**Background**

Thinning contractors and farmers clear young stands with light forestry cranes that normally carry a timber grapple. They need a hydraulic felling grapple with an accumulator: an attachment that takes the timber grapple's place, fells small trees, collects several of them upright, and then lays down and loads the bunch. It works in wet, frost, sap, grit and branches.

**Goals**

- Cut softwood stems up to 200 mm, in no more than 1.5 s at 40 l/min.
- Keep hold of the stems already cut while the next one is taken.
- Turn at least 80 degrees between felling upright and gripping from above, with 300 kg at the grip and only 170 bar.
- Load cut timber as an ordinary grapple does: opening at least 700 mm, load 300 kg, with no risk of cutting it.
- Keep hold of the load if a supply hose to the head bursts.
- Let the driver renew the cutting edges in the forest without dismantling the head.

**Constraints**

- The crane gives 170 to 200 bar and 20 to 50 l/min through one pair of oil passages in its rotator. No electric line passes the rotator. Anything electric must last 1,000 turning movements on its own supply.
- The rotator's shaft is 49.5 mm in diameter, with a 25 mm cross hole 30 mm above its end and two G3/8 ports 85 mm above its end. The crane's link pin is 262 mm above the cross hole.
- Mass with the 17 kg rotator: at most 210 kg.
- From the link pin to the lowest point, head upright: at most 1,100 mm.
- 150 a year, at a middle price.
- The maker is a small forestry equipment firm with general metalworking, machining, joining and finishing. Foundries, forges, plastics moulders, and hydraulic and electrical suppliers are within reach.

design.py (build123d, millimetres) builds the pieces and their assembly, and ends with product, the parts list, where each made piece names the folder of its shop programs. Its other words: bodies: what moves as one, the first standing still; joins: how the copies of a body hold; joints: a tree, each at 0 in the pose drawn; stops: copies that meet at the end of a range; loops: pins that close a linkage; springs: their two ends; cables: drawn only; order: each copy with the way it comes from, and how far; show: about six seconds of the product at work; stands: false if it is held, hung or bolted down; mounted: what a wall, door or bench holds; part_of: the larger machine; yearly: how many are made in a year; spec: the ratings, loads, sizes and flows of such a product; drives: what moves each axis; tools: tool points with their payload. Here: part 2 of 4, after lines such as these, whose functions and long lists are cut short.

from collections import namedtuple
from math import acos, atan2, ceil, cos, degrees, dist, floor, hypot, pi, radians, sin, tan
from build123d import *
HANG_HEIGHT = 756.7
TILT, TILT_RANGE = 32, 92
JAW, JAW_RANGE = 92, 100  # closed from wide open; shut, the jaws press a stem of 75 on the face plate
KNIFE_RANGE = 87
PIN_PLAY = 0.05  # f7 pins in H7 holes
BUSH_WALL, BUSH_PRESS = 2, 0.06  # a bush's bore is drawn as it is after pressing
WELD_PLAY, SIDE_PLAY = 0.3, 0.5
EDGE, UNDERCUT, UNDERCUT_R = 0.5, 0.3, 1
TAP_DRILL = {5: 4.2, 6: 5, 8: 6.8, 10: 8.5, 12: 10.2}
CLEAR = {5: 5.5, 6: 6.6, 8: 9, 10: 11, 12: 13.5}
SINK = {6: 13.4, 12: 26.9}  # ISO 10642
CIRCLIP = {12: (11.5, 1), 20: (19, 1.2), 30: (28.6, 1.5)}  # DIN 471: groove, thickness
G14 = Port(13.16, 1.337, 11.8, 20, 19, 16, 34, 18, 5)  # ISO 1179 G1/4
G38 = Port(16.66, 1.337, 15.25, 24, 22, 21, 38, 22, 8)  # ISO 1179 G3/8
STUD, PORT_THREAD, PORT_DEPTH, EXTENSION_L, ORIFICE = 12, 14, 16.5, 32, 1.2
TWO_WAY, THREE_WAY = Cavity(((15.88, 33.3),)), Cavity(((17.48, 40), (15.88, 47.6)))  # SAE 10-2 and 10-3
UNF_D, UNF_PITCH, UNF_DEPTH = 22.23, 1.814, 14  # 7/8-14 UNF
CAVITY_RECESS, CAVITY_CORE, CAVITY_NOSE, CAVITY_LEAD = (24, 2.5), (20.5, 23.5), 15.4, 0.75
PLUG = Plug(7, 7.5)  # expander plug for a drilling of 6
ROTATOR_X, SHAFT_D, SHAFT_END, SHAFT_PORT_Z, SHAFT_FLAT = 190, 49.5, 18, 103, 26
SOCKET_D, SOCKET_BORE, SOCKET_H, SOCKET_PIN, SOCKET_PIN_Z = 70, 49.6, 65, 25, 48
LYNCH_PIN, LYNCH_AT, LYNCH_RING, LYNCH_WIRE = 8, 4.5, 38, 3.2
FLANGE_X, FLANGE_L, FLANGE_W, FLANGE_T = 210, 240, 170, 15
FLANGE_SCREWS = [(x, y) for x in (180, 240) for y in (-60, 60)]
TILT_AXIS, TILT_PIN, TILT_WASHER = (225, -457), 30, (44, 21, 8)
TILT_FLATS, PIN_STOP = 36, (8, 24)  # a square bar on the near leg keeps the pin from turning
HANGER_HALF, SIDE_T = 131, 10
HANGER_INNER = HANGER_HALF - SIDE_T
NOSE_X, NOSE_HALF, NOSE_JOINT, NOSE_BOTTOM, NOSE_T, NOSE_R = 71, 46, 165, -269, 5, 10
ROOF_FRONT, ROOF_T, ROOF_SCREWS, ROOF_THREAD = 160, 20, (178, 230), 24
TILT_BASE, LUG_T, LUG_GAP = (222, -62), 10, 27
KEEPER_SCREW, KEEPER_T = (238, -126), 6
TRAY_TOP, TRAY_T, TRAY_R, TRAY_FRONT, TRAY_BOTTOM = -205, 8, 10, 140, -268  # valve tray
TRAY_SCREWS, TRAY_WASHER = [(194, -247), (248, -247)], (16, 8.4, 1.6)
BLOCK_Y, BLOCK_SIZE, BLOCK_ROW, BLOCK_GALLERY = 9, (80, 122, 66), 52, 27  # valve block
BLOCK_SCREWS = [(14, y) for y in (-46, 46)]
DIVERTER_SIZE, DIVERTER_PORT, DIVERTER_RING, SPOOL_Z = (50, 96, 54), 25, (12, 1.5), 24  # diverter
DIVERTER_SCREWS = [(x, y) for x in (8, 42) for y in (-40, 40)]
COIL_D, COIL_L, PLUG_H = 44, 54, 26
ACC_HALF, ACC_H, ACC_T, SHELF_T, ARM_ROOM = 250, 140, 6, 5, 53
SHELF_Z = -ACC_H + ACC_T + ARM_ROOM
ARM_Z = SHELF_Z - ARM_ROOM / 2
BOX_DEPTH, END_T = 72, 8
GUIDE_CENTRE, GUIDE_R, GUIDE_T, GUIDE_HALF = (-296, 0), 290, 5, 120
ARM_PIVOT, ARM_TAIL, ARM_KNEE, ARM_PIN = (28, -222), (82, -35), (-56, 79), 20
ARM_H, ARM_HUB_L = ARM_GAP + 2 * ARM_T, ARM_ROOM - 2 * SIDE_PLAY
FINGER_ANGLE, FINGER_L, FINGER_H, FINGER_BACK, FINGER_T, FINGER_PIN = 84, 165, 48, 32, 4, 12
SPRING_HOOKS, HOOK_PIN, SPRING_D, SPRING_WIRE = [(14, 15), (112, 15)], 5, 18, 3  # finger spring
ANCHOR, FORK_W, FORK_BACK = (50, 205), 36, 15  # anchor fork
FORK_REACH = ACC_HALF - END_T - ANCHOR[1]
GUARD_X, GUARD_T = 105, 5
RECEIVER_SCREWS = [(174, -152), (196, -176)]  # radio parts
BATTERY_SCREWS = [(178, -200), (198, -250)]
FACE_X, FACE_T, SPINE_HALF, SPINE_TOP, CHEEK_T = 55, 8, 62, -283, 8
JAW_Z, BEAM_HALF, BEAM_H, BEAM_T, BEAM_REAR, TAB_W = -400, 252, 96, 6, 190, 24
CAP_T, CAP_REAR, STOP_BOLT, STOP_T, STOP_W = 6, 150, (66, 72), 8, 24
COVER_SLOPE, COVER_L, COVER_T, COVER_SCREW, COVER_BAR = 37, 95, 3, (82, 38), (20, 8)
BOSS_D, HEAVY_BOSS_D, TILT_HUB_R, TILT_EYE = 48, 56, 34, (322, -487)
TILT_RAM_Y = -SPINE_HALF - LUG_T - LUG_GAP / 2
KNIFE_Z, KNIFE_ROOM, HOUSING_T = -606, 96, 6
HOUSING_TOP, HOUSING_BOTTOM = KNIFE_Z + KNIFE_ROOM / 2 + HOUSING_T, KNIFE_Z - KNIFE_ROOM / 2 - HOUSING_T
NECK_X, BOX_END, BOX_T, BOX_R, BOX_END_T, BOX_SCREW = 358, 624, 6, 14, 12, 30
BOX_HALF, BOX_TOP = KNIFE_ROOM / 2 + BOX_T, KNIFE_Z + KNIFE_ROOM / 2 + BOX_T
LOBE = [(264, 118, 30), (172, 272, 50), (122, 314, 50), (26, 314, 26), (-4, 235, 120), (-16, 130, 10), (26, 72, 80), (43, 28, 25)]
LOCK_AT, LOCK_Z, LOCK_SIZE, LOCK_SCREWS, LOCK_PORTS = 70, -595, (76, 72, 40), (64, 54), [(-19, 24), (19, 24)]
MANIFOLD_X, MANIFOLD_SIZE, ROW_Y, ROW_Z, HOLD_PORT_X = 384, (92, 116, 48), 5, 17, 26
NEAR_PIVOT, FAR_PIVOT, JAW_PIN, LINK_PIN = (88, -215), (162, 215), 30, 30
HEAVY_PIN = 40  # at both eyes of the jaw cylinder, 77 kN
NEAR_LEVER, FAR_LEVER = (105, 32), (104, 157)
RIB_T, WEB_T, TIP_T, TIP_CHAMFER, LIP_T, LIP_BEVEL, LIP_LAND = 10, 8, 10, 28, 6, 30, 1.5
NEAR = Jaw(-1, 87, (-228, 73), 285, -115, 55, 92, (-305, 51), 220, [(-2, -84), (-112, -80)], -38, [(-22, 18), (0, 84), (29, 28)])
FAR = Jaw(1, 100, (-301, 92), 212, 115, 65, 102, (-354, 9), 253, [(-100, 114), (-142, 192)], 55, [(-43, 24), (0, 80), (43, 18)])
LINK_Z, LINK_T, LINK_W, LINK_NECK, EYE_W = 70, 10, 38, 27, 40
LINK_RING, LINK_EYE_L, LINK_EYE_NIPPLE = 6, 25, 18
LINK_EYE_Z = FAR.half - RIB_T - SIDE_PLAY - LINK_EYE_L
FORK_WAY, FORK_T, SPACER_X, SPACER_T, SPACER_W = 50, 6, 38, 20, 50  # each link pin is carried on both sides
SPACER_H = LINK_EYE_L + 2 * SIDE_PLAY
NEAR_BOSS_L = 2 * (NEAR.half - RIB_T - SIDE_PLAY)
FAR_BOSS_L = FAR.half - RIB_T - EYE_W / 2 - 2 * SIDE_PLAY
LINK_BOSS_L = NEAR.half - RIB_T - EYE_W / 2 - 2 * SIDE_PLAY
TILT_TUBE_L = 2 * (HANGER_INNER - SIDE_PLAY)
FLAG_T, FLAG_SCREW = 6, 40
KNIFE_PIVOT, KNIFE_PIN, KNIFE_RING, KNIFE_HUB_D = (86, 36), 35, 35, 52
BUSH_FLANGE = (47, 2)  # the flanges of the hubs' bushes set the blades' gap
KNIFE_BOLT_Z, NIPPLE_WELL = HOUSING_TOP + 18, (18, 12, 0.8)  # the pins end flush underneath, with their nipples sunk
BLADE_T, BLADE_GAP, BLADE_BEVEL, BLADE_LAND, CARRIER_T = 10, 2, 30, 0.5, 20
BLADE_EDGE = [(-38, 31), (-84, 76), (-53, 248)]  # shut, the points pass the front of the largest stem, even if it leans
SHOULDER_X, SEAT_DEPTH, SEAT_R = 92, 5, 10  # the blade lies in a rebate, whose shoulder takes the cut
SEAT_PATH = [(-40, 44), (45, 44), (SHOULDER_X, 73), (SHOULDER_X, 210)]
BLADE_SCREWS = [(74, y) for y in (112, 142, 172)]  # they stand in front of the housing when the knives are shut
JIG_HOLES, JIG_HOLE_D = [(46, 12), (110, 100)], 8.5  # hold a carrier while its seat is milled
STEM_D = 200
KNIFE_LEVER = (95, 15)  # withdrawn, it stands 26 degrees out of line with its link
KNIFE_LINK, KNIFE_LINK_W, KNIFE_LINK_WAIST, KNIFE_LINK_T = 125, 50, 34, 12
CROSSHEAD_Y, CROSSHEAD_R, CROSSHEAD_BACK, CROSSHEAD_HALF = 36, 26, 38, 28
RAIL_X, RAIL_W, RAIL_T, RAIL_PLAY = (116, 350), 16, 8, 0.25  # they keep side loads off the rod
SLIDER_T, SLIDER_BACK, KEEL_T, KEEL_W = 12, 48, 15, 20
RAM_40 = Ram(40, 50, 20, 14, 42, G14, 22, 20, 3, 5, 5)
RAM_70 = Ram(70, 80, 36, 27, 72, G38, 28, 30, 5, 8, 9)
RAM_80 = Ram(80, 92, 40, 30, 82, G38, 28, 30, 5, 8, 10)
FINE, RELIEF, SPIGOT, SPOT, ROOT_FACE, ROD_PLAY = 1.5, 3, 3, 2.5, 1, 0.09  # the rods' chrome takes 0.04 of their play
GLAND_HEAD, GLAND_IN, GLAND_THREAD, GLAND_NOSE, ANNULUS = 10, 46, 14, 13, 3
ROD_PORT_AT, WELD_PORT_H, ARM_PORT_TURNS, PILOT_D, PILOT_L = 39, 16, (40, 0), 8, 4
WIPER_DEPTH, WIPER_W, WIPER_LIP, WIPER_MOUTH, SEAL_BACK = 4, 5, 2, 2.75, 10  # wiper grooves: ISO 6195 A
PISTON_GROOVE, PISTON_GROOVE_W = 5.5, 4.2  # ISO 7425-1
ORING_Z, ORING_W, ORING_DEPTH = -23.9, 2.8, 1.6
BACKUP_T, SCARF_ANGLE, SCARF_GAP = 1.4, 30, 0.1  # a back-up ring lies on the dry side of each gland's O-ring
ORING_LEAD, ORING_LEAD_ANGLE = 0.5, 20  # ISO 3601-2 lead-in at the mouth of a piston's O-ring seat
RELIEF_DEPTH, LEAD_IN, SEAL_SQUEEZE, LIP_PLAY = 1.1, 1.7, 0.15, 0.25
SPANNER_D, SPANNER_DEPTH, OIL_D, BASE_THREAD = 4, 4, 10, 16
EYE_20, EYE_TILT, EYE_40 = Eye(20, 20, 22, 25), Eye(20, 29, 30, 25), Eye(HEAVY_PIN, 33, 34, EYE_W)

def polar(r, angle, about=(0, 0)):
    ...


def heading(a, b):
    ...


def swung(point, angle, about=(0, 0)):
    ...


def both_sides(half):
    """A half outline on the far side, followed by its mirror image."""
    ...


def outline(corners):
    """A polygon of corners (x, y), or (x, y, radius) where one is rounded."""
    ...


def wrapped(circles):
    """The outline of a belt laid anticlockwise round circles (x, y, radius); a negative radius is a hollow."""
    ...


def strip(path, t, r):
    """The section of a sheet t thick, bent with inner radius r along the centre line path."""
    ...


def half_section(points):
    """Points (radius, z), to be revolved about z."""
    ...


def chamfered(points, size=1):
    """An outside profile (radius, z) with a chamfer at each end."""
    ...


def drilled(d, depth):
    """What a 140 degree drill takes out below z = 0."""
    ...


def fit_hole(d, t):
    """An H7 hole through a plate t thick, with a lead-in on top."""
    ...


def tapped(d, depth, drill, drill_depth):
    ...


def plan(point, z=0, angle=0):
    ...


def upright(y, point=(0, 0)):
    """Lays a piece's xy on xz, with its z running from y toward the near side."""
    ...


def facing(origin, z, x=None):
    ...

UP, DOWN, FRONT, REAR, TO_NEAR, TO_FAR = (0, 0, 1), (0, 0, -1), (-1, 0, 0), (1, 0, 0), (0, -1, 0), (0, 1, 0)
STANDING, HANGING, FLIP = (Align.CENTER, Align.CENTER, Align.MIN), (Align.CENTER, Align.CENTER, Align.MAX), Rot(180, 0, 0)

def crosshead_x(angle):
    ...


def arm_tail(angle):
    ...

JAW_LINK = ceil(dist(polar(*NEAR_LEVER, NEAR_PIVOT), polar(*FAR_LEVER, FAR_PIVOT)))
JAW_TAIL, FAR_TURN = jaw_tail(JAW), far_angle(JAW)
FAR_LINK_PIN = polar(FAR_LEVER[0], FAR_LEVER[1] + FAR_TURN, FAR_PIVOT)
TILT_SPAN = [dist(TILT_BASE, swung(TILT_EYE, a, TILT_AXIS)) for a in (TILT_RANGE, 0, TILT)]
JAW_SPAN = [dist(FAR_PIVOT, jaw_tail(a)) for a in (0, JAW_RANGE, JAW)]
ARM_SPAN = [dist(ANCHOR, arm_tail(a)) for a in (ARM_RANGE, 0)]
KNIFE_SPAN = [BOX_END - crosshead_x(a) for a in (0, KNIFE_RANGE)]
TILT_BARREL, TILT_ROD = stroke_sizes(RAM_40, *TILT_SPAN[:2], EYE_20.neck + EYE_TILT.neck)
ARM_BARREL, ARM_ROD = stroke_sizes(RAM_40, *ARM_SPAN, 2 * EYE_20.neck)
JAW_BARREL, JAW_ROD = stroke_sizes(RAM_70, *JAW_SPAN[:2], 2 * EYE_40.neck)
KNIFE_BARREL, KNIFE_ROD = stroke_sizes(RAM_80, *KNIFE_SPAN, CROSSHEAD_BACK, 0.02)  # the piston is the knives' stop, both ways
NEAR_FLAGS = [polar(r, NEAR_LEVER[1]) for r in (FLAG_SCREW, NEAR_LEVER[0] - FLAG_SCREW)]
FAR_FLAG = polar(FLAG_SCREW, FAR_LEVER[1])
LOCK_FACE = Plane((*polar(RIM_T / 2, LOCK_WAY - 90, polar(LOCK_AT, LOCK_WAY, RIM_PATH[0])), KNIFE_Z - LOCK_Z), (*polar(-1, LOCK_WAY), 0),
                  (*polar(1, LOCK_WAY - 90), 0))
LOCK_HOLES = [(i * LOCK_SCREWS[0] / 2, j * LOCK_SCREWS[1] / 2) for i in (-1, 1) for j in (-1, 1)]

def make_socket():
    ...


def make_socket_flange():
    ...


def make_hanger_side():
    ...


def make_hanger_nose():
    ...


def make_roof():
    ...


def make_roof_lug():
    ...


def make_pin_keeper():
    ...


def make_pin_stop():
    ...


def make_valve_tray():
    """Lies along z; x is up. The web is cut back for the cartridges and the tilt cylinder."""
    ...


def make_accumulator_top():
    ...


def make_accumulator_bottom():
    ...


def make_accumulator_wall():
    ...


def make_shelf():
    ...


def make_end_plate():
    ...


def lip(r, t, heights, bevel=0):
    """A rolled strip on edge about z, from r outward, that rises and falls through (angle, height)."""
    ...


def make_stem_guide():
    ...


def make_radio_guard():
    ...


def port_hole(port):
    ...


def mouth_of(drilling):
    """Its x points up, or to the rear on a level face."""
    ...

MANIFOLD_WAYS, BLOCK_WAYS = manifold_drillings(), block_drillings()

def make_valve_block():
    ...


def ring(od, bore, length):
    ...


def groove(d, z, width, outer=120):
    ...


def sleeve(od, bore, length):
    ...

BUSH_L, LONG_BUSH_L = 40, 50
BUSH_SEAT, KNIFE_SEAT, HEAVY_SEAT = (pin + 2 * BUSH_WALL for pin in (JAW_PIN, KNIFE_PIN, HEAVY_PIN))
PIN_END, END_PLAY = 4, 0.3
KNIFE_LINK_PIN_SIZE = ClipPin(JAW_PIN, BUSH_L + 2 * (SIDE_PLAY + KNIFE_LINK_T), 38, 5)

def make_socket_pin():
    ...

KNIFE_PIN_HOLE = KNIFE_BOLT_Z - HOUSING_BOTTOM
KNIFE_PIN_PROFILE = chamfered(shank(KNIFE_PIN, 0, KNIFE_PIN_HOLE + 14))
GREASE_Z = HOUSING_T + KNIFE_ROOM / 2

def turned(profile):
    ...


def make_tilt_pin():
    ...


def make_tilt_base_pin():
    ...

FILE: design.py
def make_knife_pin():
    """Hangs on a bolt through the spine's cheeks, which also keeps it from turning."""
    well_d, well_depth, corner = NIPPLE_WELL
    with BuildPart() as part:
        add(turned(KNIFE_PIN_PROFILE))
        revolve(half_section([(0, 0), (well_d / 2, 0), (well_d / 2, well_depth, corner), (0, well_depth)]), Axis.Z, mode=Mode.SUBTRACT)
        with Locations(Plane((0, 0, well_depth), z_dir=DOWN)):  # grease way
            add(tapped(6, 8, TAP_DRILL[6], GREASE_Z + 2 - well_depth), mode=Mode.SUBTRACT)
        with Locations(Plane((KNIFE_PIN / 2, 0, GREASE_Z), z_dir=REAR)):
            add(drilled(4, KNIFE_PIN / 2), mode=Mode.SUBTRACT)
        with Locations((0, 0, KNIFE_PIN_HOLE)):
            Cylinder(CLEAR[10] / 2, 2 * KNIFE_PIN, rotation=(90, 0, 0), mode=Mode.SUBTRACT)
    return part.part


def make_pin_flag():
    with BuildPart() as part:
        extrude(wrapped([(0, 0, 21), (FLAG_SCREW, 0, 10)]), FLAG_T, UP)
        Hole((JAW_PIN + WELD_PLAY) / 2)
        with Locations((FLAG_SCREW, 0)):
            Hole(CLEAR[8] / 2)
    return part.part


# ---- Jaws
def tip_seat(jaw, along=0):
    """A point on the straight end of a rib's back, where the tip plate lies."""
    return polar(along, jaw.tip_angle + 90 * jaw.side, polar(jaw.back_r, jaw.tip_angle, jaw.back))


def rib(jaw, root, shoulder):
    end = tip_seat(jaw, jaw.seat)
    circles = [root, (*jaw.back, jaw.back_r), (*end, 0), (*polar(40, heading(end, jaw.throat) - 45 * jaw.side, end), 0), (*jaw.throat, 0),
               (*shoulder, 0)]
    with BuildPart() as part:
        with BuildSketch() as sketch:
            add(wrapped(circles[:: jaw.side]))
            with Locations(jaw.throat):
                Circle(jaw.throat_r, mode=Mode.SUBTRACT)
            fillet(sketch.vertices().sort_by_distance((*shoulder, 0))[0], 20)
        extrude(amount=RIB_T, dir=UP)
    return part.part


def make_near_rib():
    with BuildPart() as part:
        add(rib(NEAR, (*polar(*NEAR_LEVER), 32), (-120, 44)))
        add(fit_hole(JAW_PIN, RIB_T), mode=Mode.SUBTRACT)
        with Locations(polar(*NEAR_LEVER)):
            add(fit_hole(HEAVY_PIN, RIB_T), mode=Mode.SUBTRACT)
        with Locations(NEAR_FLAGS):
            Hole(8 / 2)
    return part.part


def make_far_rib():
    with BuildPart() as part:
        add(rib(FAR, (0, 0, 38), (-120, 22)))
        extrude(wrapped([(0, 0, 38), (*polar(*FAR_LEVER), 26)]), RIB_T, UP)
        add(fit_hole(HEAVY_PIN, RIB_T), mode=Mode.SUBTRACT)
        with Locations(polar(*FAR_LEVER)):
            add(fit_hole(LINK_PIN, RIB_T), mode=Mode.SUBTRACT)
        with Locations(FAR_FLAG):
            Hole(8 / 2)
    return part.part


def jaw_web(jaw):
    with BuildPart() as part:
        Box(round(dist(*jaw.web)), 2 * (jaw.half - RIB_T), WEB_T, align=(Align.MIN, Align.CENTER, Align.MIN))
    return part.part


def jaw_tip(jaw):
    with BuildPart() as part:
        extrude(outline(both_sides([(0, jaw.half), (jaw.tip_l - TIP_CHAMFER, jaw.half, 6), (jaw.tip_l, jaw.half - TIP_CHAMFER, 6)])),
                TIP_T, UP)
    return part.part


LIP_DROP = (LIP_T - LIP_LAND) / tan(radians(LIP_BEVEL))


def make_near_web():
    return jaw_web(NEAR)


def make_far_web():
    return jaw_web(FAR)


def make_near_tip():
    return jaw_tip(NEAR)


def make_far_tip():
    return jaw_tip(FAR)


def make_near_lip():
    return lip(NEAR.throat_r, LIP_T, NEAR.lip, LIP_DROP)


def make_far_lip():
    return lip(FAR.throat_r, LIP_T, FAR.lip, LIP_DROP)


def make_jaw_link():
    """Its neck passes the near boss when the jaws are shut."""
    half = [(JAW_LINK, LINK_W / 2), (160, LINK_W / 2, 60), (115, LINK_NECK / 2, 60), (0, LINK_NECK / 2)]
    bosses = ((0, HEAVY_BOSS_D), (JAW_LINK, BOSS_D))
    with BuildPart() as part:
        with BuildSketch() as sketch:
            add(outline(both_sides(half)))
            for x, d in bosses:
                with Locations((x, 0)):
                    Circle(d / 2 + LINK_RING)
                fillet(sketch.vertices().filter_by(lambda v: abs(v.Y) > 1 and abs(hypot(v.X - x, v.Y) - d / 2 - LINK_RING) < 0.01), 20)
        extrude(amount=LINK_T)
        for x, d in bosses:
            with Locations((x, 0)):
                Hole((d + WELD_PLAY) / 2)
    return part.part


def make_link_cheek():
    end, half = SPACER_X + SPACER_T + 6, SPACER_W / 2 + 5
    with BuildPart() as part:
        extrude(wrapped([(0, 0, 26), (end - 5, 5 - half, 5), (end - 5, half - 5, 5)]), FORK_T, UP)
        add(fit_hole(LINK_PIN, FORK_T), mode=Mode.SUBTRACT)
    return part.part


def make_link_spacer():
    """Stands on edge between a far rib and its link cheek."""
    with BuildPart() as part:
        Box(SPACER_H, SPACER_W, SPACER_T, align=(Align.MIN, Align.CENTER, Align.MIN))
    return part.part


# ---- Knives
def make_blade():
    run = (BLADE_T - BLADE_LAND) / tan(radians(BLADE_BEVEL))
    run_out = polar(run + 4, heading(*BLADE_EDGE[:2]) - 90, BLADE_EDGE[0])
    back = [(-10, 252, 140), (36, 236, 8), (42, 196, 15), (SHOULDER_X, 190, 8), *((x, y + 2, SEAT_R + 2) for x, y in SEAT_PATH[2:0:-1])]
    with BuildPart() as part:
        extrude(outline([(*run_out, 8), *BLADE_EDGE, *back]), BLADE_T, UP)
        for a, b in zip(BLADE_EDGE, BLADE_EDGE[1:]):
            way, lead = heading(a, b), 4
            facet = Plane((*polar(-lead, way, a), BLADE_LAND), (*polar(1, way + 90), 0), (*polar(1, way), 0))
            extrude(facet * outline([(0, 0), (1, 0), (1, BLADE_T), (-run, BLADE_T), (-run, BLADE_T - BLADE_LAND)]), dist(a, b) + lead + 20,
                    facet.z_dir, mode=Mode.SUBTRACT)
        with Locations(BLADE_SCREWS):
            Hole(CLEAR[12] / 2)
    return part.part


def make_blade_carrier():
    """Its front is hollowed, so that it stays clear of the largest stem when the knives are shut."""
    stem = swung((LOBE[-1][0] - STEM_D / 2 - KNIFE_PIVOT[0], -KNIFE_PIVOT[1]), -KNIFE_RANGE)
    first, *corners, last = SEAT_PATH
    with BuildPart() as part:
        extrude(wrapped([(0, 0, KNIFE_RING), (*polar(*KNIFE_LEVER), 38), (102, 132, 22), (*BLADE_SCREWS[2], 24)]), CARRIER_T, UP)
        with Locations(stem):
            Hole(STEM_D / 2 + 1)
        Hole((KNIFE_HUB_D + WELD_PLAY) / 2)
        with Locations(polar(*KNIFE_LEVER)):
            Hole((BOSS_D + WELD_PLAY) / 2)
        with Locations(BLADE_SCREWS):
            Hole(12 / 2)
        with Locations(JIG_HOLES):
            Hole(JIG_HOLE_D / 2)
        seat = outline([first, *((*p, SEAT_R) for p in corners), last, (first[0], last[1])])
        extrude(Pos(0, 0, CARRIER_T) * seat, SEAT_DEPTH, DOWN, mode=Mode.SUBTRACT)
    return part.part


def make_knife_link():
    r, blend, hollow = KNIFE_LINK_W / 2, 27, 20
    y = KNIFE_LINK_WAIST / 2 + hollow
    half = [(KNIFE_LINK - blend, y, -hollow), (blend, y, -hollow)]
    with BuildPart() as part:
        extrude(wrapped([(KNIFE_LINK, 0, r), *half, (0, 0, r), *both_sides(half)[2:]]), KNIFE_LINK_T, UP)
        with Locations((0, 0), (KNIFE_LINK, 0)):
            add(fit_hole(JAW_PIN, KNIFE_LINK_T), mode=Mode.SUBTRACT)
    return part.part


def pilot_hole():
    """Centres a rod or a base for welding."""
    return drilled(PILOT_D, PILOT_L + 1)


def make_crosshead():
    eyes = both_sides([(0, CROSSHEAD_Y, CROSSHEAD_R)])
    with BuildPart() as part:
        extrude(wrapped([*eyes, (CROSSHEAD_BACK, -CROSSHEAD_HALF, 0), (CROSSHEAD_BACK, CROSSHEAD_HALF, 0)]), BUSH_L, UP)
        with GridLocations(0, 2 * CROSSHEAD_Y, 1, 2):
            add(fit_hole(BUSH_SEAT, BUSH_L), mode=Mode.SUBTRACT)
        with Locations(Plane((CROSSHEAD_BACK, 0, BUSH_L / 2), z_dir=REAR)):
            add(pilot_hole(), mode=Mode.SUBTRACT)
    return part.part


def make_keel():
    """Stands on the crosshead between the links, and carries a slider."""
    with BuildPart() as part:
        extrude(outline(both_sides([(CROSSHEAD_BACK - 6, KEEL_W / 2), (6 - CROSSHEAD_R, KEEL_W / 2)])), KEEL_T, UP)
    return part.part


def make_slider():
    """Runs between two rails, before and behind the link pins, which pass through its waist."""
    half = KNIFE_PIVOT[1] - RAIL_W / 2 - RAIL_PLAY
    with BuildPart() as part:
        extrude(outline(both_sides([(SLIDER_BACK, half, 2), (-CROSSHEAD_R - 4, half, 2)])), SLIDER_T, UP)
        with GridLocations(0, 2 * CROSSHEAD_Y, 1, 2):
            Hole(KNIFE_LINK_PIN_SIZE.head_d / 2 + 1)
    return part.part


# ---- Cylinders: each part lies along z, with its port toward x
def port_face(od, z):
    return Plane((od / 2 - SPOT, 0, z), z_dir=(1, 0, 0))


def spot_faced(port, depth):
    with BuildPart() as hole:
        add(tapped(port.d, PORT_THREAD, port.drill, depth))
        Cylinder(port.seat / 2, 2 * SPOT, align=STANDING)
    return hole.part


def base_profile(ram, pilot=True):
    r, spigot, stub = ram.od / 2, ram.bore / 2 - 0.1, PILOT_D / 2 - 0.1
    foot = [(stub - EDGE, -PILOT_L), (stub, EDGE - PILOT_L), (stub, 0)] if pilot else []
    return foot + chamfered([(r, 0), (r, ram.base), (spigot, ram.base), (spigot, ram.base + SPIGOT)], EDGE)


def gland_profile(ram):
    """The oil passes round its nose, on which the piston stops."""
    spigot, thread, nose = ram.bore / 2 - PIN_PLAY, ram.gland_thread / 2, GLAND_NOSE - GLAND_IN
    return chamfered([(spigot - ANNULUS, -GLAND_IN), (spigot - ANNULUS, nose), (spigot - 1, nose), (spigot, nose + 2), (spigot, -GLAND_THREAD),
                      (thread, 1 - GLAND_THREAD), (thread, 0), (ram.od / 2, 0), (ram.od / 2, GLAND_HEAD)])


def gland_grooves(ram):
    """Diameter, start and width of the rod seal's groove, the wiper's groove and the lip that keeps the wiper in."""
    return [(ram.rod + 2 * ram.seal, GLAND_HEAD - SEAL_BACK - ram.seal_w, ram.seal_w),
            (ram.rod + 2 * WIPER_DEPTH, GLAND_HEAD - WIPER_LIP - WIPER_W, WIPER_W), (ram.rod + 2 * WIPER_MOUTH, GLAND_HEAD - WIPER_LIP, WIPER_LIP)]


def piston_profile(ram):
    return chamfered([(ram.bore / 2 - PIN_PLAY, -ram.piston), (ram.bore / 2 - PIN_PLAY, 0)])


def piston_seat(ram):
    """The bore that squeezes the O-ring on the rod's neck, from its mouth inward."""
    r = rod_neck(ram) / 2 + ORING_DEPTH
    return [(r + ORING_LEAD, 0), (r, -ORING_LEAD / tan(radians(ORING_LEAD_ANGLE))), (r, -RELIEF)]


def rod_profile(ram, length):
    """The piston's shoulder just passes the rod seal's lip. The cone at its outer end is the groove for the weld to its eye."""
    r, stub, shoulder = (ram.rod - ROD_PLAY) / 2, PILOT_D / 2 - 0.1, ram.rod / 2 - SEAL_SQUEEZE * ram.seal - LIP_PLAY
    return chamfered([(ram.rod_thread / 2, 1 - ram.piston), (ram.rod_thread / 2, 0), (shoulder, 0), (r, 2), (r, length - ram.weld),
                      (r - ram.weld, length), (stub, length), (stub, length + PILOT_L)])


def spanner_holes(ram, z):
    return [(0, side * (ram.bore / 2 - 1), z) for side in (-1, 1)]


def piston_holes(ram):
    return [(0, side * (ram.bore + ram.rod_thread) / 4, -ram.piston) for side in (-1, 1)]


def rod_neck(ram):
    """The thread's relief, which is also the groove of the O-ring inside the piston."""
    return ram.rod_thread - 2 * RELIEF_DEPTH


def cylinder_base(ram, pilot=True):
    with BuildPart() as part:
        add(turned(base_profile(ram, pilot)))
        with Locations((0, 0, ram.base + SPIGOT)):
            add(drilled(OIL_D, ram.base / 2 + SPIGOT), mode=Mode.SUBTRACT)
        with Locations(port_face(ram.od, ram.base / 2)):
            add(spot_faced(ram.port, ram.od / 2 - SPOT), mode=Mode.SUBTRACT)
    return part.part


def barrel_bevel(ram):
    """The groove for the weld to the base, whose spigot backs the root."""
    return (ram.od - ram.bore) / 2 - ROOT_FACE


def barrel(ram, length):
    with BuildPart() as part:
        add(ring(ram.od, ram.bore, length))
        chamfer(part.faces().sort_by(Axis.Z)[0].outer_wire().edges(), barrel_bevel(ram))
        with Locations((0, 0, length)):
            Hole(ram.gland_thread / 2, GLAND_THREAD + RELIEF)
        with Locations((0, 0, length - GLAND_THREAD - RELIEF)):  # leads the seals into the bore
            Cone(ram.bore / 2, ram.gland_thread / 2, LEAD_IN, align=HANGING, mode=Mode.SUBTRACT)
        with Locations(Plane((ram.od / 2, 0, length - ROD_PORT_AT), z_dir=REAR)):
            Hole(ram.port.bore / 2, ram.od / 2)
    return part.part


def gland(ram):
    """Its iron bore is the rod's bearing."""
    with BuildPart() as part:
        add(turned(gland_profile(ram)))
        Hole(ram.rod / 2)
        with Locations((0, 0, -GLAND_IN)):
            Cone(ram.rod / 2 + EDGE, ram.rod / 2, EDGE, align=STANDING, mode=Mode.SUBTRACT)
        add([groove(ram.bore - 2 * ORING_DEPTH, ORING_Z, ORING_W + BACKUP_T), groove(ram.gland_thread - 2 * RELIEF_DEPTH, -RELIEF, RELIEF)],
            mode=Mode.SUBTRACT)
        for d, z, width in gland_grooves(ram):
            with Locations((0, 0, z)):
                Cylinder(d / 2, width, align=STANDING, mode=Mode.SUBTRACT)
        with Locations(spanner_holes(ram, GLAND_HEAD)):
            add(drilled(SPANNER_D, SPANNER_DEPTH), mode=Mode.SUBTRACT)
    return part.part


def piston(ram):
    with BuildPart() as part:
        add(turned(piston_profile(ram)))
        Hole(ram.rod_thread / 2)
        add(turned(piston_seat(ram)[::-1]), mode=Mode.SUBTRACT)
        with Locations([Pos(p) * FLIP for p in piston_holes(ram)]):
            add(drilled(SPANNER_D, SPANNER_DEPTH), mode=Mode.SUBTRACT)
        add(groove(ram.bore - 2 * PISTON_GROOVE, -(ram.piston + PISTON_GROOVE_W) / 2, PISTON_GROOVE_W), mode=Mode.SUBTRACT)
    return part.part


def rod(ram, length):
    with BuildPart() as part:
        add(turned(rod_profile(ram, length)))
        add(groove(rod_neck(ram), -RELIEF, RELIEF), mode=Mode.SUBTRACT)
    return part.part


def eye(size):
    """Its flat, which is welded on, faces x."""
    with BuildPart() as part:
        extrude(wrapped([(0, 0, size.r), (size.neck, -0.7 * size.r, 0), (size.neck, 0.7 * size.r, 0)]), size.width, UP)
        add(fit_hole(size.pin + 2 * BUSH_WALL, size.width), mode=Mode.SUBTRACT)
        with Locations(Plane((size.neck, 0, size.width / 2), z_dir=REAR)):
            add(pilot_hole(), mode=Mode.SUBTRACT)
    return part.part


def make_small_base():
    return cylinder_base(RAM_40)


def make_jaw_base():
    return cylinder_base(RAM_70)


def make_knife_base():
    with BuildPart() as part:
        add(cylinder_base(RAM_80, pilot=False))
        with Locations([Plane((0, side * BOX_SCREW, 0), z_dir=(0, 0, -1)) for side in (-1, 1)]):
            add(tapped(12, BASE_THREAD, TAP_DRILL[12], BASE_THREAD + 5), mode=Mode.SUBTRACT)
    return part.part


def make_tilt_barrel():
    return barrel(RAM_40, TILT_BARREL)


def make_arm_barrel():
    return barrel(RAM_40, ARM_BARREL)


def make_jaw_barrel():
    return barrel(RAM_70, JAW_BARREL)


def make_knife_barrel():
    return barrel(RAM_80, KNIFE_BARREL)


def make_small_gland():
    return gland(RAM_40)


def make_jaw_gland():
    return gland(RAM_70)


def make_knife_gland():
    return gland(RAM_80)


def make_small_piston():
    return piston(RAM_40)


def make_jaw_piston():
    return piston(RAM_70)


def make_knife_piston():
    return piston(RAM_80)


def make_tilt_rod():
    return rod(RAM_40, TILT_ROD)


def make_arm_rod():
    return rod(RAM_40, ARM_ROD)


def make_jaw_rod():
    return rod(RAM_70, JAW_ROD)


def make_knife_rod():
    return rod(RAM_80, KNIFE_ROD)


def make_small_eye():
    return eye(EYE_20)


def make_tilt_eye():
    return eye(EYE_TILT)


def make_jaw_eye():
    return eye(EYE_40)


# ---- Bought parts
SHAFT_PORTS = [facing((0, side * SHAFT_FLAT, SHAFT_PORT_Z), (0, side, 0), REAR) for side in (-1, 1)]
DIVERTER_INLETS = [facing((DIVERTER_SIZE[0], side * DIVERTER_PORT, SPOOL_Z), REAR, UP) for side in (-1, 1)]
DIVERTER_TILT_PORTS = [plan((DIVERTER_SIZE[0] / 2, side * DIVERTER_PORT), DIVERTER_SIZE[2]) for side in (-1, 1)]
DIVERTER_FLANGE = [plan((DIVERTER_SIZE[0] / 2, side * DIVERTER_PORT)) for side in (-1, 1)]
COIL_SOCKET = plan((DIVERTER_SIZE[0] / 2, (DIVERTER_SIZE[1] + COIL_L) / 2), SPOOL_Z + COIL_D / 2 + 2)
LOCK_PORT_PLACES = [facing((x, LOCK_SIZE[1] / 2, z), TO_FAR, REAR) for x, z in LOCK_PORTS]


def make_rotator_housing():
    shell = [(30, 125), (46, 125), (58, 150), (84, 150), (84, 162), (78, 164), (78, 203), (83, 205), (83, 225), (62, 244), (0, 250),
             (0, 202), (30, 202)]
    with BuildPart() as part:
        revolve(half_section(shell), Axis.Z)
        with Locations((0, 0, 162)), PolarLocations(76, 12):
            Cylinder(6, 43, align=STANDING)
        for y in (38, -20):
            extrude(Plane.XZ.offset(-y) * wrapped([(-48, 236, 0), (48, 236, 0), (0, 310, 32)]), 18, (0, -1, 0))
        for y, out in ((38, TO_FAR), (-38, TO_NEAR)):
            with Locations(Plane((0, y, 310), z_dir=out)):
                Cylinder(29, 5, align=STANDING)
            with Locations(Plane((0, y, 258), z_dir=out)):
                Cylinder(11, 5, align=STANDING)
                Cylinder(6, 5, align=STANDING, mode=Mode.SUBTRACT)
        with Locations((0, 0, 310)):  # 25 mm pin of the crane's link
            Cylinder(12.5, 100, rotation=(90, 0, 0), mode=Mode.SUBTRACT)
        extrude(Plane.XZ * strip([(-70, 218), (-100, 246), (-146, 262)], 6, 10), 48, both=True)
        with Locations([Location((-58, y, 232), (0, -35, 0)) for y in (-26, 0, 26)], Location((58, 0, 232), (0, 35, 0))):
            Cylinder(9, 42, align=STANDING)
    return part.part


def make_rotator_shaft():
    with BuildPart() as part:
        revolve(half_section([(0, SHAFT_END), (SHAFT_D / 2 - 1, SHAFT_END), (SHAFT_D / 2, SHAFT_END + 1), (SHAFT_D / 2, 86), (29.95, 88),
                              (29.95, 201.9), (0, 201.9)]), Axis.Z)
        with Locations((0, 0, SOCKET_PIN_Z)):
            Cylinder(SOCKET_PIN / 2, 100, rotation=(90, 0, 0), mode=Mode.SUBTRACT)
        with Locations(SHAFT_PORTS):
            add(port_hole(G38), mode=Mode.SUBTRACT)
            Cylinder(14, 10, align=STANDING, mode=Mode.SUBTRACT)
    return part.part


def make_diverter():
    """The spool lies along y. At rest the inlets open to the flange underneath; energised, to the ports on top."""
    length, width, height = DIVERTER_SIZE
    with BuildPart() as part:
        Box(length, width, height, align=(Align.MIN, Align.CENTER, Align.MIN))
        chamfer(part.edges().filter_by(Axis.Z), 2)
        with Locations(Plane((length / 2, width / 2, SPOOL_Z), z_dir=TO_FAR)):
            Cylinder(COIL_D / 2, COIL_L, align=STANDING)
            Cylinder(14, COIL_L + 7, align=STANDING)
        with Locations(Plane((length / 2, -width / 2, SPOOL_Z - 6), z_dir=TO_NEAR)):
            add(hexagon(22, 5))
        with Locations([Plane((length / 2 + side * 10, -width / 2, height - 11), z_dir=TO_NEAR) for side in (-1, 1)]):  # shock valves
            add(hexagon(16, 12))
        with Locations(COIL_SOCKET):
            Box(26, 26, 10, align=HANGING)
            Hole(3 / 2, 8)
        with Locations(DIVERTER_TILT_PORTS):
            add(port_hole(G14), mode=Mode.SUBTRACT)
        with Locations(DIVERTER_INLETS):
            add(port_hole(G38), mode=Mode.SUBTRACT)
        with Locations(DIVERTER_FLANGE):
            Cylinder(DIVERTER_RING[0] / 2 + 2, DIVERTER_RING[1], align=STANDING, mode=Mode.SUBTRACT)
            Cylinder(OIL_D / 2, 10, align=STANDING, mode=Mode.SUBTRACT)
        with Locations(DIVERTER_SCREWS):
            Hole(CLEAR[6] / 2)
    return part.part


def make_coil_plug():
    with BuildPart() as part:
        Box(26, 26, 16, align=STANDING)
        Cylinder(3 / 2, 6, align=HANGING)
        add(hexagon(15, PLUG_H))
    return part.part


def make_lock_valve():
    length, height, depth = LOCK_SIZE
    with BuildPart() as part:
        Box(length, height, depth, align=STANDING)
        chamfer(part.edges().filter_by(Axis.X), 2)
        with Locations((0, 0, depth)):
            Cylinder(12, 10, align=STANDING)
        with Locations(LOCK_HOLES):
            Hole(CLEAR[5] / 2)
        with Locations(LOCK_PORT_PLACES):
            add(port_hole(G38), mode=Mode.SUBTRACT)
    return part.part


def cartridge(cavity, height=54):
    lands = [(CAVITY_CORE[1] + 1.5, CAVITY_CORE[1] + 8), (THREE_WAY.bores[0][1] + 1.5, THREE_WAY.bores[1][1] - 1.5)]
    body, top = [(UNF_D / 2, 0), (UNF_D / 2, 2 - UNF_DEPTH)], UNF_DEPTH - 2
    for (d, _), (start, end) in zip(cavity.bores, lands):
        body, top = [*body, (d / 2 - 2, -top), (d / 2 - 2, -start), (d / 2 - PIN_PLAY, -start), (d / 2 - PIN_PLAY, -end)], end
    with BuildPart() as part:
        add(turned([*body[::-1], (9.5, 0), (9.5, height - 16), (4, height - 16), (4, height)]))
        add([hexagon(25.4, 9), Pos(0, 0, height - 16) * hexagon(13, 6)])
    return part.part


def hexagon(flats, height):
    with BuildPart() as part:
        with BuildSketch():
            RegularPolygon(flats / 2, 6, major_radius=False)
        extrude(amount=height)
    return part.part

def make_plug():
    """Its ball is driven in, and spreads the toothed sleeve into the wall."""
    with BuildPart() as part:
        Cylinder(PLUG.d / 2 + 0.02, PLUG.length, align=HANGING)
        Hole(PLUG.d / 2 - 1, 1)
    return part.part


def saddle_port(ram):
    return facing((ram.od / 2 + WELD_PORT_H, 0, 0), REAR, UP)


def weld_port(ram):
    """Sits on a barrel that lies along z."""
    with BuildPart() as part:
        with Locations(saddle_port(ram)):
            Cylinder(ram.port.seat / 2 + 1, 2 * WELD_PORT_H, align=HANGING)
            Hole(ram.port.d / 2, PORT_THREAD)
            Hole(ram.port.drill / 2)
        Cylinder(ram.od / 2, ram.od, mode=Mode.SUBTRACT)
    return part.part


def make_extension():
    r = G38.seat / 2 - 1
    with BuildPart() as part:
        add(turned([(G38.d / 2, -STUD), (G38.d / 2, 0), (r, 0), (r, 3), (r - 1.5, 4), (r - 1.5, EXTENSION_L / 2)]))
        add(Pos(0, 0, PORT_THREAD) * hexagon(G38.flats, EXTENSION_L - PORT_THREAD))
        Hole(G38.bore / 2)
        with Locations((0, 0, EXTENSION_L)):
            add(port_hole(G38), mode=Mode.SUBTRACT)
    return part.part


def make_lynch_ring():
    """Snapped down round the end of the socket pin, on the side of x."""
    with BuildPart() as part:
        with Locations(((LYNCH_PIN + LYNCH_WIRE) / 2 + 0.2, 0, (LYNCH_RING - SOCKET_PIN - LYNCH_WIRE) / 2 - 0.1)):
            Torus(LYNCH_RING / 2, LYNCH_WIRE / 2, rotation=(0, 90, 0))
    return part.part


def make_lynch_pin():
    r = LYNCH_RING / 2
    with BuildPart() as part:
        add(turned([(2, -r - 4), (LYNCH_PIN / 2, -r), (LYNCH_PIN / 2, SOCKET_PIN / 2)]))
        with Locations((-LYNCH_PIN / 2, 0, SOCKET_PIN / 2)):
            Box(LYNCH_PIN + LYNCH_WIRE + 2, 12, 15, align=(Align.MIN, Align.CENTER, Align.MIN))
        add(make_lynch_ring(), mode=Mode.SUBTRACT)
    return part.part


def hose_mouth(port, bend):
    """Where the hose leaves a hose end that is bent by 0, 45 or 90 degrees toward x."""
    rise = {0: 0, 45: 16, 90: port.rise}[bend]
    return Pos(0, 0, rise) * Rot(0, bend, 0) * Pos(0, 0, port.reach)


def hose_end(port, bend, orifice=0):
    mouth, neck = hose_mouth(port, bend), port.ferrule / 2 - 2
    knuckle = mouth * Pos(0, 0, -port.reach)
    with BuildPart() as part:
        add(turned([(port.d / 2, -STUD), (port.d / 2, 0), (port.seat / 2 - 1, 0), (port.seat / 2 - 1, 3), (neck, 3),
                    (neck, max(knuckle.position.Z, 4))]))
        add(Pos(0, 0, 3) * hexagon(port.flats, 6))
        with Locations(knuckle):
            if bend:
                Sphere(neck + 1)
            add(turned([(neck - 0.5, 0), (neck - 0.5, port.reach - 22), (port.ferrule / 2, port.reach - 21),
                        (port.ferrule / 2, port.reach - 1), (port.ferrule / 2 - 1, port.reach)]))
            Cylinder(port.bore / 2, port.reach, align=STANDING, mode=Mode.SUBTRACT)
        with Locations((0, 0, -STUD)):
            Cylinder(port.bore / 2 + 0.5, STUD + knuckle.position.Z + 2, align=STANDING, mode=Mode.SUBTRACT)
            if orifice:
                add(ring(port.bore + 2, orifice, 3))
    return part.part


def sealed_box(screws, depth):
    """A potted case whose two inserts lie at screws."""
    (y0, z0), (y1, z1) = screws
    with BuildPart() as part:
        with Locations(((y0 + y1) / 2, (z0 + z1) / 2)):
            Box(abs(y1 - y0) + 26, abs(z1 - z0) + 18, depth, align=STANDING)
        fillet(part.edges().filter_by(Axis.Z), 4)
        with Locations(screws):
            Hole(6 / 2, 10)
    return part.part


def make_grommet():
    neck = EYE_20.pin / 2 + WELD_PLAY
    with BuildPart() as part:
        add(turned([(neck + 2, -2), (neck + 2, 0), (neck, 0), (neck, SIDE_T), (neck + 2, SIDE_T), (neck + 2, SIDE_T + 2)]))
        Hole(7 / 2)
    return part.part


def make_nipple():
    with BuildPart() as part:
        add(turned([(3, -5), (3, 0), (2, 0), (2, 6), (3.25, 7.5), (3.25, 9), (2, 10)]))
        add(hexagon(7, 3))
    return part.part


def bush(pin, length, hole=None):
    """hole: the height of its grease hole."""
    with BuildPart() as part:
        add(sleeve(pin + 2 * BUSH_WALL + BUSH_PRESS, pin, length))
        if hole:
            with Locations(Plane((pin / 2, 0, hole), z_dir=(1, 0, 0))):
                Hole(2, 2 * BUSH_WALL)
    return part.part


def make_flanged_bush():
    """z = 0 is under its flange."""
    d, t = BUSH_FLANGE
    with BuildPart() as part:
        add([Pos(0, 0, t - BUSH_L) * bush(KNIFE_PIN, BUSH_L), ring(d, KNIFE_PIN + 2 * EDGE, t)])
    return part.part


def circlip(d):
    root, thickness = CIRCLIP[d]
    with BuildPart() as part:
        add(ring(root + 0.2 * d + 0.5, root, thickness))
        Box(d, 2, 3 * thickness, align=(Align.MIN, Align.CENTER, Align.CENTER), mode=Mode.SUBTRACT)
    return part.part


def o_ring(bore):
    with BuildPart() as part:
        Torus(bore / 2 + 1, 1)
    return part.part


def backup_ring(ram):
    """The scarf cut lets it open over the gland's spigot."""
    with BuildPart() as part:
        add(ring(ram.bore, ram.bore - 2 * ORING_DEPTH, BACKUP_T))
        with Locations((ram.bore / 2, 0, BACKUP_T / 2)):
            Box(4 * ORING_DEPTH, 4 * BACKUP_T, SCARF_GAP, rotation=(SCARF_ANGLE, 0, 0), mode=Mode.SUBTRACT)
    return part.part


def piston_seal(ram):
    return ring(ram.bore + 2 * SEAL_SQUEEZE * PISTON_GROOVE, ram.bore - 2 * PISTON_GROOVE, PISTON_GROOVE_W - 0.5)


def rod_seal(ram):
    inner, outer, width = ram.rod / 2, ram.rod / 2 + ram.seal, ram.seal_w - 0.5
    with BuildPart() as part:
        cup = [(inner - SEAL_SQUEEZE * ram.seal, 0), (inner + 0.6, 0), ((inner + outer) / 2, width / 2), (outer - 0.6, 0), (outer, 0),
               (outer, width),
               (inner + 0.05, width)]
        revolve(half_section(cup), Axis.Z)
    return part.part


def wiper(ram):
    inner, outer, neck = ram.rod / 2, ram.rod / 2 + WIPER_DEPTH, ram.rod / 2 + WIPER_MOUTH - 0.25
    with BuildPart() as part:
        revolve(half_section([(inner + 1, 0), (outer, 0), (outer, WIPER_W), (neck, WIPER_W), (inner - 0.3, WIPER_W + WIPER_LIP),
                              (inner - 0.3, WIPER_W)]), Axis.Z)
    return part.part


HEX = {5: (8, 3.5), 6: (10, 4), 8: (13, 5.3), 10: (16, 6.4), 12: (18, 7.5)}
NUT = {8: (13, 6.8, 9.2), 10: (16, 8.4, 11.4), 20: (30, 18, 24)}


def bolt(d, length):
    with BuildPart() as part:
        add(hexagon(*HEX[d]))
        Cylinder(d / 2, length, align=HANGING)
    return part.part


def socket_screw(d, length, head):
    """head: the outline (radius, z) of a cap, button or countersunk head."""
    with BuildPart() as part:
        add(turned([(d / 2, -length), *head]))
        add(Pos(0, 0, head[-1][1] - 0.4 * d) * hexagon(0.65 * d, d), mode=Mode.SUBTRACT)
    return part.part


def cap_screw(d, length):
    r = {6: 5, 8: 6.5}[d]
    return socket_screw(d, length, [(d / 2, 0), (r, 0), (r, d)])


def button_screw(d, length):
    r, h = 0.875 * d, 0.55 * d
    return socket_screw(d, length, [(d / 2, 0), (r, 0), (r, 0.15 * h), (0.9 * r, 0.4 * h), (0.7 * r, 0.75 * h), (0.45 * r, h)])


def sunk_screw(d, length):
    return socket_screw(d, length, [(d / 2, (d - SINK[d]) / 2), (SINK[d] / 2, 0)])


def spring_pin(length):
    return sleeve(HOOK_PIN + 0.06, 2.8, length)


def lock_nut(d):
    flats, height, overall = NUT[d]
    with BuildPart() as part:
        add(hexagon(flats, height))
        Cylinder(0.45 * flats, overall, align=STANDING)
        Hole(d / 2)
    return part.part


# ---- Where the links stand
HANGER = Pos(-ROTATOR_X, 0, HANG_HEIGHT)
ROTATOR = HANGER * Pos(ROTATOR_X, 0, 0)
FRAME = HANGER * Pos(TILT_AXIS[0], 0, TILT_AXIS[1]) * Rot(0, -TILT, 0) * Pos(-TILT_AXIS[0], 0, -TILT_AXIS[1])
NEAR_JAW = FRAME * plan(NEAR_PIVOT, JAW_Z, -JAW)
FAR_JAW = FRAME * plan(FAR_PIVOT, JAW_Z, FAR_TURN)
LINK = FRAME * plan(JAW_TAIL, JAW_Z, heading(JAW_TAIL, FAR_LINK_PIN))
KNIFE_SIDES = [FRAME * Pos(0, 0, KNIFE_Z) * side for side in (FLIP, Location())]
KNIVES = [side * plan(KNIFE_PIVOT) for side in KNIFE_SIDES]
CROSSHEAD_PIN = (crosshead_x(0), CROSSHEAD_Y)
KNIFE_LINKS = [side * plan(CROSSHEAD_PIN, 0, heading(CROSSHEAD_PIN, polar(*KNIFE_LEVER, KNIFE_PIVOT))) for side in KNIFE_SIDES]
ARM_SIDES = [HANGER, HANGER * Pos(0, 0, -ACC_H) * FLIP]
ARMS = [side * plan(ARM_PIVOT, ARM_Z) for side in ARM_SIDES]
FINGERS = [arm * plan(ARM_KNEE, 0, FINGER_ANGLE) for arm in ARMS]
FORKS = [side * plan((ANCHOR[0], ACC_HALF - END_T), ARM_Z, -90) for side in ARM_SIDES]
COVER = FRAME * Pos(CAP_REAR, 0, SPINE_TOP) * Rot(0, COVER_SLOPE, 0)
BOX = FRAME * facing((BOX_END, 0, KNIFE_Z), (-1, 0, 0), UP)
MANIFOLD = FRAME * Pos(MANIFOLD_X, 0, BOX_TOP)
LOCK = KNIFE_SIDES[0] * Location(LOCK_FACE)
BLOCK = HANGER * Pos(TRAY_FRONT, BLOCK_Y, TRAY_TOP)
DIVERTER = BLOCK * Pos(0, 0, BLOCK_SIZE[2])
GUARD = HANGER * Location(Plane.YZ.offset(GUARD_X))


class RamPlaces:
    """The places of one cylinder's parts. pin: at the base pin, z toward the rod's pin span away, x toward the base port."""

    def __init__(self, ram, pin, span, neck, eye_neck, barrel_l, rod_l, port_turn=0):
        (_, seal_z, _), (_, wiper_z, _), _ = gland_grooves(ram)
        self.ram, self.pin, self.rod_pin = ram, pin, pin * Pos(0, 0, span)
        self.base = pin * Pos(0, 0, neck)
        self.barrel = self.base * plan((0, 0), ram.base, port_turn)
        self.gland = self.barrel * Pos(0, 0, barrel_l)
        self.saddle = self.gland * Pos(0, 0, -ROD_PORT_AT)
        self.rod = self.rod_pin * Pos(0, 0, -eye_neck - rod_l)
        self.o_ring = self.gland * Pos(0, 0, ORING_Z + ORING_W / 2)
        self.backup_ring = self.gland * Pos(0, 0, ORING_Z + ORING_W)
        self.piston_ring = self.rod * Pos(0, 0, -RELIEF / 2)
        self.rod_seal = self.gland * Pos(0, 0, seal_z + 0.25)
        self.wiper = self.gland * Pos(0, 0, wiper_z)
        self.piston_seal = self.rod * Pos(0, 0, 0.25 - (ram.piston + PISTON_GROOVE_W) / 2)
        self.base_port = self.base * facing((ram.od / 2 - SPOT, 0, ram.base / 2), REAR, UP)
        self.rod_port = self.saddle * saddle_port(ram)

    def base_eye(self, size):
        return self.pin * facing((0, -size.width / 2, 0), (0, 1, 0), UP)

    def rod_eye(self, size):
        return self.rod_pin * facing((0, -size.width / 2, 0), (0, 1, 0), (0, 0, -1))


def aimed(a, b):
    """At a in a link's plan."""
    return facing((*a, 0), (*polar(1, heading(a, b)), 0), (*polar(1, heading(a, b) + 90), 0))


TILT_RAM = RamPlaces(RAM_40, HANGER * upright(TILT_RAM_Y) * aimed(TILT_BASE, swung(TILT_EYE, TILT, TILT_AXIS)), TILT_SPAN[2], EYE_20.neck,
                     EYE_TILT.neck, TILT_BARREL, TILT_ROD, 180)
ARM_RAMS = [RamPlaces(RAM_40, side * Pos(0, 0, ARM_Z) * aimed(ANCHOR, arm_tail(0)), ARM_SPAN[1], EYE_20.neck, EYE_20.neck, ARM_BARREL,
                      ARM_ROD, turn) for side, turn in zip(ARM_SIDES, ARM_PORT_TURNS)]
JAW_RAM = RamPlaces(RAM_70, FRAME * Pos(0, 0, JAW_Z) * aimed(FAR_PIVOT, JAW_TAIL), JAW_SPAN[2], EYE_40.neck, EYE_40.neck,
                    JAW_BARREL, JAW_ROD)
KNIFE_RAM = RamPlaces(RAM_80, BOX * Rot(0, 0, 90), KNIFE_SPAN[0], 0, CROSSHEAD_BACK, KNIFE_BARREL, KNIFE_ROD)
SMALL_RAMS = [TILT_RAM, *ARM_RAMS]

IN_MANIFOLD, IN_BLOCK = ({name: place * mouth_of(drilling) for name, drilling in ways.items()}
                         for place, ways in ((MANIFOLD, MANIFOLD_WAYS), (BLOCK, BLOCK_WAYS)))
EXTENSIONS = [*(ROTATOR * port for port in SHAFT_PORTS), KNIFE_RAM.base_port]
EXTENDED = [place * Pos(0, 0, EXTENSION_L) for place in EXTENSIONS]

# Hose ends: the piece, its body, its port, and how far it is turned there
FITTINGS = {"Small elbow": (G14, 90), "Throttle elbow": (G14, 90, ORIFICE), "Small hose end": (G14, 0),
            "Large elbow": (G38, 90), "Large bend": (G38, 45), "Large hose end": (G38, 0)}
HOSE_ENDS = {
    "rotator close": ("Large elbow", "hanger", EXTENDED[0], 0),
    "rotator open": ("Large elbow", "hanger", EXTENDED[1], 0),
    "diverter close": ("Large bend", "hanger", DIVERTER * DIVERTER_INLETS[0], -90),
    "diverter open": ("Large bend", "hanger", DIVERTER * DIVERTER_INLETS[1], -120),
    "diverter tilt rod": ("Small elbow", "hanger", DIVERTER * DIVERTER_TILT_PORTS[0], -80),
    "diverter tilt base": ("Small elbow", "hanger", DIVERTER * DIVERTER_TILT_PORTS[1], -25),
    "block close": ("Large elbow", "hanger", IN_BLOCK["close"], 140),
    "block open": ("Large elbow", "hanger", IN_BLOCK["open"], 150),
    "block near arm base": ("Small elbow", "hanger", IN_BLOCK["near arm base"], 70),
    "block far arm base": ("Small elbow", "hanger", IN_BLOCK["far arm base"], 30),
    "block near arm rod": ("Small elbow", "hanger", IN_BLOCK["near arm rod"], -25),
    "block far arm rod": ("Small elbow", "hanger", IN_BLOCK["far arm rod"], 25),
    "manifold close": ("Large bend", "frame", IN_MANIFOLD["close"], -10),
    "manifold open": ("Large bend", "frame", IN_MANIFOLD["open"], -35),
    "manifold jaw base": ("Large elbow", "frame", IN_MANIFOLD["jaw base"], 135),
    "manifold jaw rod": ("Large elbow", "frame", IN_MANIFOLD["jaw rod"], -130),
    "manifold knife base": ("Large elbow", "frame", IN_MANIFOLD["knife base"], 90),
    "manifold knife rod": ("Large elbow", "frame", IN_MANIFOLD["knife rod"], 65),
    "lock in": ("Large elbow", "frame", LOCK * LOCK_PORT_PLACES[0], -33),
    "lock out": ("Large elbow", "frame", LOCK * LOCK_PORT_PLACES[1], 55),
    "knife base": ("Large elbow", "frame", EXTENDED[2], 15),
    "knife rod": ("Large elbow", "frame", KNIFE_RAM.rod_port, -150),
    "jaw base": ("Large elbow", "jaw barrel", JAW_RAM.base_port, 0),
    "jaw rod": ("Large hose end", "jaw barrel", JAW_RAM.rod_port, 0),
    "tilt base": ("Throttle elbow", "tilt barrel", TILT_RAM.base_port, 105),
    "tilt rod": ("Small elbow", "tilt barrel", TILT_RAM.rod_port, 170),
    "near arm base": ("Small elbow", "near arm barrel", ARM_RAMS[0].base_port, -5),
    "far arm base": ("Small elbow", "far arm barrel", ARM_RAMS[1].base_port, 25),
    "near arm rod": ("Small hose end", "near arm barrel", ARM_RAMS[0].rod_port, 0),
    "far arm rod": ("Small hose end", "far arm barrel", ARM_RAMS[1].rod_port, 0),
}

if __name__ == "__main__":
    sides, levels = (-1, 1), (Location(), FLIP)
    bush_20, bush_30 = bush(20, EYE_20.width), bush(30, BUSH_L)
    lugs = [TILT_RAM_Y - LUG_GAP / 2, TILT_RAM_Y + LUG_GAP / 2 + LUG_T]
    roof_z = -ACC_T - ROOF_T / 2
    outer = lambda side, point, out=0: HANGER * facing((point[0], side * (HANGER_HALF + out), point[1]), (0, side, 0))
    clip = lambda place, size: place * Pos(0, 0, size.grip + END_PLAY + 0.05)
    copies = lambda piece, places: [place * piece for place in places]
    tilt_tube = FRAME * upright(TILT_TUBE_L / 2, TILT_AXIS)
    near_boss = FRAME * plan(NEAR_PIVOT, JAW_Z - NEAR_BOSS_L / 2, -90)
    far_bosses = [FRAME * plan(FAR_PIVOT, JAW_Z, 60) * level * Pos(0, 0, EYE_W / 2 + SIDE_PLAY) for level in levels]
    link_bosses = [LINK * level * plan((0, 0), EYE_W / 2 + SIDE_PLAY, 180) for level in levels]
    knife_bosses = [knife * plan(polar(*KNIFE_LEVER), -BUSH_L / 2) for knife in KNIVES]
    crosshead = FRAME * Pos(CROSSHEAD_PIN[0], 0, KNIFE_Z - BUSH_L / 2)
    keels = [crosshead * Pos(0, 0, BUSH_L / 2) * level * Pos(0, 0, BUSH_L / 2) for level in levels]
    link_eyes = [LINK * level * Pos(JAW_LINK, 0, LINK_EYE_Z) for level in levels]
    link_forks = [FAR_JAW * plan(polar(*FAR_LEVER), 0, FORK_WAY) * level * Pos(0, 0, LINK_EYE_Z - SIDE_PLAY) for level in levels]
    knife_bolt = lambda side: FRAME * facing((KNIFE_PIVOT[0], side * SPINE_HALF, KNIFE_BOLT_Z), (0, side, 0), REAR)
    hose_ends = lambda name: copies(hose_end(*FITTINGS[name]), [port * Rot(0, 0, turn) for piece, _, port, turn in HOSE_ENDS.values() if piece == name])
    near_pins = [NEAR_JAW * plan(p, NEAR.half, NEAR_LEVER[1] + turn) * FLIP for p, turn in (((0, 0), 0), (polar(*NEAR_LEVER), 180))]
    far_pin = FAR_JAW * plan((0, 0), FAR.half, FAR_LEVER[1]) * FLIP
    knife_pins = [FRAME * plan(p, HOUSING_BOTTOM) for p in both_sides([KNIFE_PIVOT])[::-1]]
    socket_pin = ROTATOR * facing((0, SOCKET_D / 2, SOCKET_PIN_Z), TO_NEAR, UP)
    lynch_pin = socket_pin * facing((0, 0, SOCKET_D + LYNCH_AT), REAR, UP)
    tilt_eye_pin = FRAME * upright(lugs[0] - LUG_T, TILT_EYE) * FLIP
    arm_pins = [side * plan(ARM_PIVOT, -ACC_H) for side in ARM_SIDES]
    eye_pins = [*(fork * Pos(FORK_REACH, 0, -ARM_H / 2) for fork in FORKS), *(arm * plan(ARM_TAIL, -ARM_H / 2) for arm in ARMS)]
    finger_pins = [finger * Pos(0, 0, -FINGER_H / 2) for finger in FINGERS]
    link_pins = [FAR_JAW * plan(polar(*FAR_LEVER)) * level * Pos(0, 0, FAR.half) * FLIP for level in levels]
    knife_link_pins = [link * Pos(x, 0, -KNIFE_LINK_PIN_SIZE.grip / 2) for link in KNIFE_LINKS for x in (0, KNIFE_LINK)]
    small_eyes = [*(ram.base_eye(EYE_20) for ram in SMALL_RAMS), *(ram.rod_eye(EYE_20) for ram in ARM_RAMS)]
    jaw_eyes = [JAW_RAM.base_eye(EYE_40), JAW_RAM.rod_eye(EYE_40)]
    end_plates = [side * upright(END_T - ACC_HALF) for side in ARM_SIDES]
    on_web = lambda jaw: plan(jaw.web[0], 0, heading(*jaw.web)) * upright(WEB_T / 2)
    on_tip = lambda jaw: facing((*tip_seat(jaw), 0), (*polar(1, jaw.tip_angle), 0), (*polar(1, jaw.tip_angle + 90 * jaw.side), 0))
    long_bosses = [(tilt_tube, TILT_TUBE_L), (near_boss, NEAR_BOSS_L)]
    heavy_bosses = [*((p, FAR_BOSS_L) for p in far_bosses), *((p, LINK_BOSS_L) for p in link_bosses)]
    nipples = lambda bosses, od: [place * facing((od / 2, 0, length / 2), REAR) for place, length in bosses]
    assembly = Compound(children=[
        ROTATOR * make_rotator_housing(),  # Rotator housing-1
        ROTATOR * make_rotator_shaft(),  # Rotator shaft-1
        ROTATOR * Pos(0, 0, FLANGE_T) * make_socket(),  # Socket-1
        HANGER * make_socket_flange(),  # Socket flange-1
        socket_pin * make_socket_pin(),  # Socket pin-1
        lynch_pin * make_lynch_pin(),  # Lynch pin-1
        lynch_pin * make_lynch_ring(),  # Lynch ring-1
        *copies(sunk_screw(12, 40), [HANGER * plan(p, FLANGE_T) for p in FLANGE_SCREWS]),  # Flange screw
        *copies(make_hanger_side(), [HANGER * upright(y) for y in (-HANGER_INNER, HANGER_HALF)]),  # Hanger side
        HANGER * Pos(0, 0, NOSE_BOTTOM) * make_hanger_nose(),  # Hanger nose-1
        HANGER * Pos(0, 0, -ACC_T - ROOF_T) * make_roof(),  # Roof-1
        *copies(make_roof_lug(), [HANGER * upright(y, TILT_BASE) for y in lugs]),  # Roof lug
        *copies(button_screw(10, 30), [*(outer(s, (ROOF_SCREWS[0], roof_z)) for s in sides), outer(1, (ROOF_SCREWS[1], roof_z)),
                                       outer(-1, (ROOF_SCREWS[1], roof_z), KEEPER_T)]),  # Roof screw
        HANGER * upright(-HANGER_HALF) * make_pin_keeper(),  # Pin keeper-1
        outer(-1, TILT_BASE) * FLIP * make_tilt_base_pin(),  # Tilt base pin-1
        outer(1, TILT_BASE) * FLIP * make_grommet(),  # Grommet-1
        HANGER * facing((TRAY_FRONT, 0, 0), (1, 0, 0), UP) * make_valve_tray(),  # Valve tray-1
        *copies(ring(*TRAY_WASHER), [outer(s, p) for s in sides for p in TRAY_SCREWS]),  # Side washer
        *copies(button_screw(8, 20), [outer(s, p, TRAY_WASHER[2]) for s in sides for p in TRAY_SCREWS]),  # Side screw
        outer(-1, KEEPER_SCREW, KEEPER_T) * button_screw(10, 16),  # Keeper screw-1
        BLOCK * make_valve_block(),  # Valve block-1
        *copies(cap_screw(8, 25), [BLOCK * plan(p, -TRAY_T) * FLIP for p in BLOCK_SCREWS]),  # Block screw
        *copies(o_ring(DIVERTER_RING[0]), [DIVERTER * port * Pos(0, 0, DIVERTER_RING[1] / 2) for port in DIVERTER_FLANGE]),  # Flange O-ring
        DIVERTER * make_diverter(),  # Diverter-1
        *copies(cap_screw(6, 65), [DIVERTER * plan(p, DIVERTER_SIZE[2]) for p in DIVERTER_SCREWS]),  # Diverter screw
        DIVERTER * COIL_SOCKET * make_coil_plug(),  # Coil plug-1
        HANGER * upright(-HANGER_HALF, TILT_AXIS) * Pos(TILT_FLATS / 2 + WELD_PLAY, 0, 0) * make_pin_stop(),  # Pin stop-1
        HANGER * upright(-HANGER_HALF, TILT_AXIS) * FLIP * make_tilt_pin(),  # Tilt pin-1
        outer(1, TILT_AXIS) * ring(*TILT_WASHER),  # Tilt washer-1
        outer(1, TILT_AXIS, TILT_WASHER[2]) * lock_nut(20),  # Tilt nut-1
        HANGER * Pos(0, 0, -ACC_T) * make_accumulator_top(),  # Accumulator top-1
        HANGER * Pos(0, 0, -ACC_H) * make_accumulator_bottom(),  # Accumulator bottom-1
        HANGER * Pos(0, 0, ACC_T - ACC_H) * make_accumulator_wall(),  # Accumulator wall-1
        HANGER * plan(GUIDE_CENTRE) * make_stem_guide(),  # Stem guide-1
        *copies(make_shelf(), [side * Pos(0, 0, SHELF_Z) for side in ARM_SIDES]),  # Shelf
        *copies(make_end_plate(), end_plates),  # End plate
        GUARD * make_radio_guard(),  # Radio guard-1
        GUARD * Pos(0, 0, GUARD_T) * sealed_box(RECEIVER_SCREWS, 28),  # Receiver-1
        GUARD * Pos(0, 0, GUARD_T) * sealed_box(BATTERY_SCREWS, 45),  # Battery-1
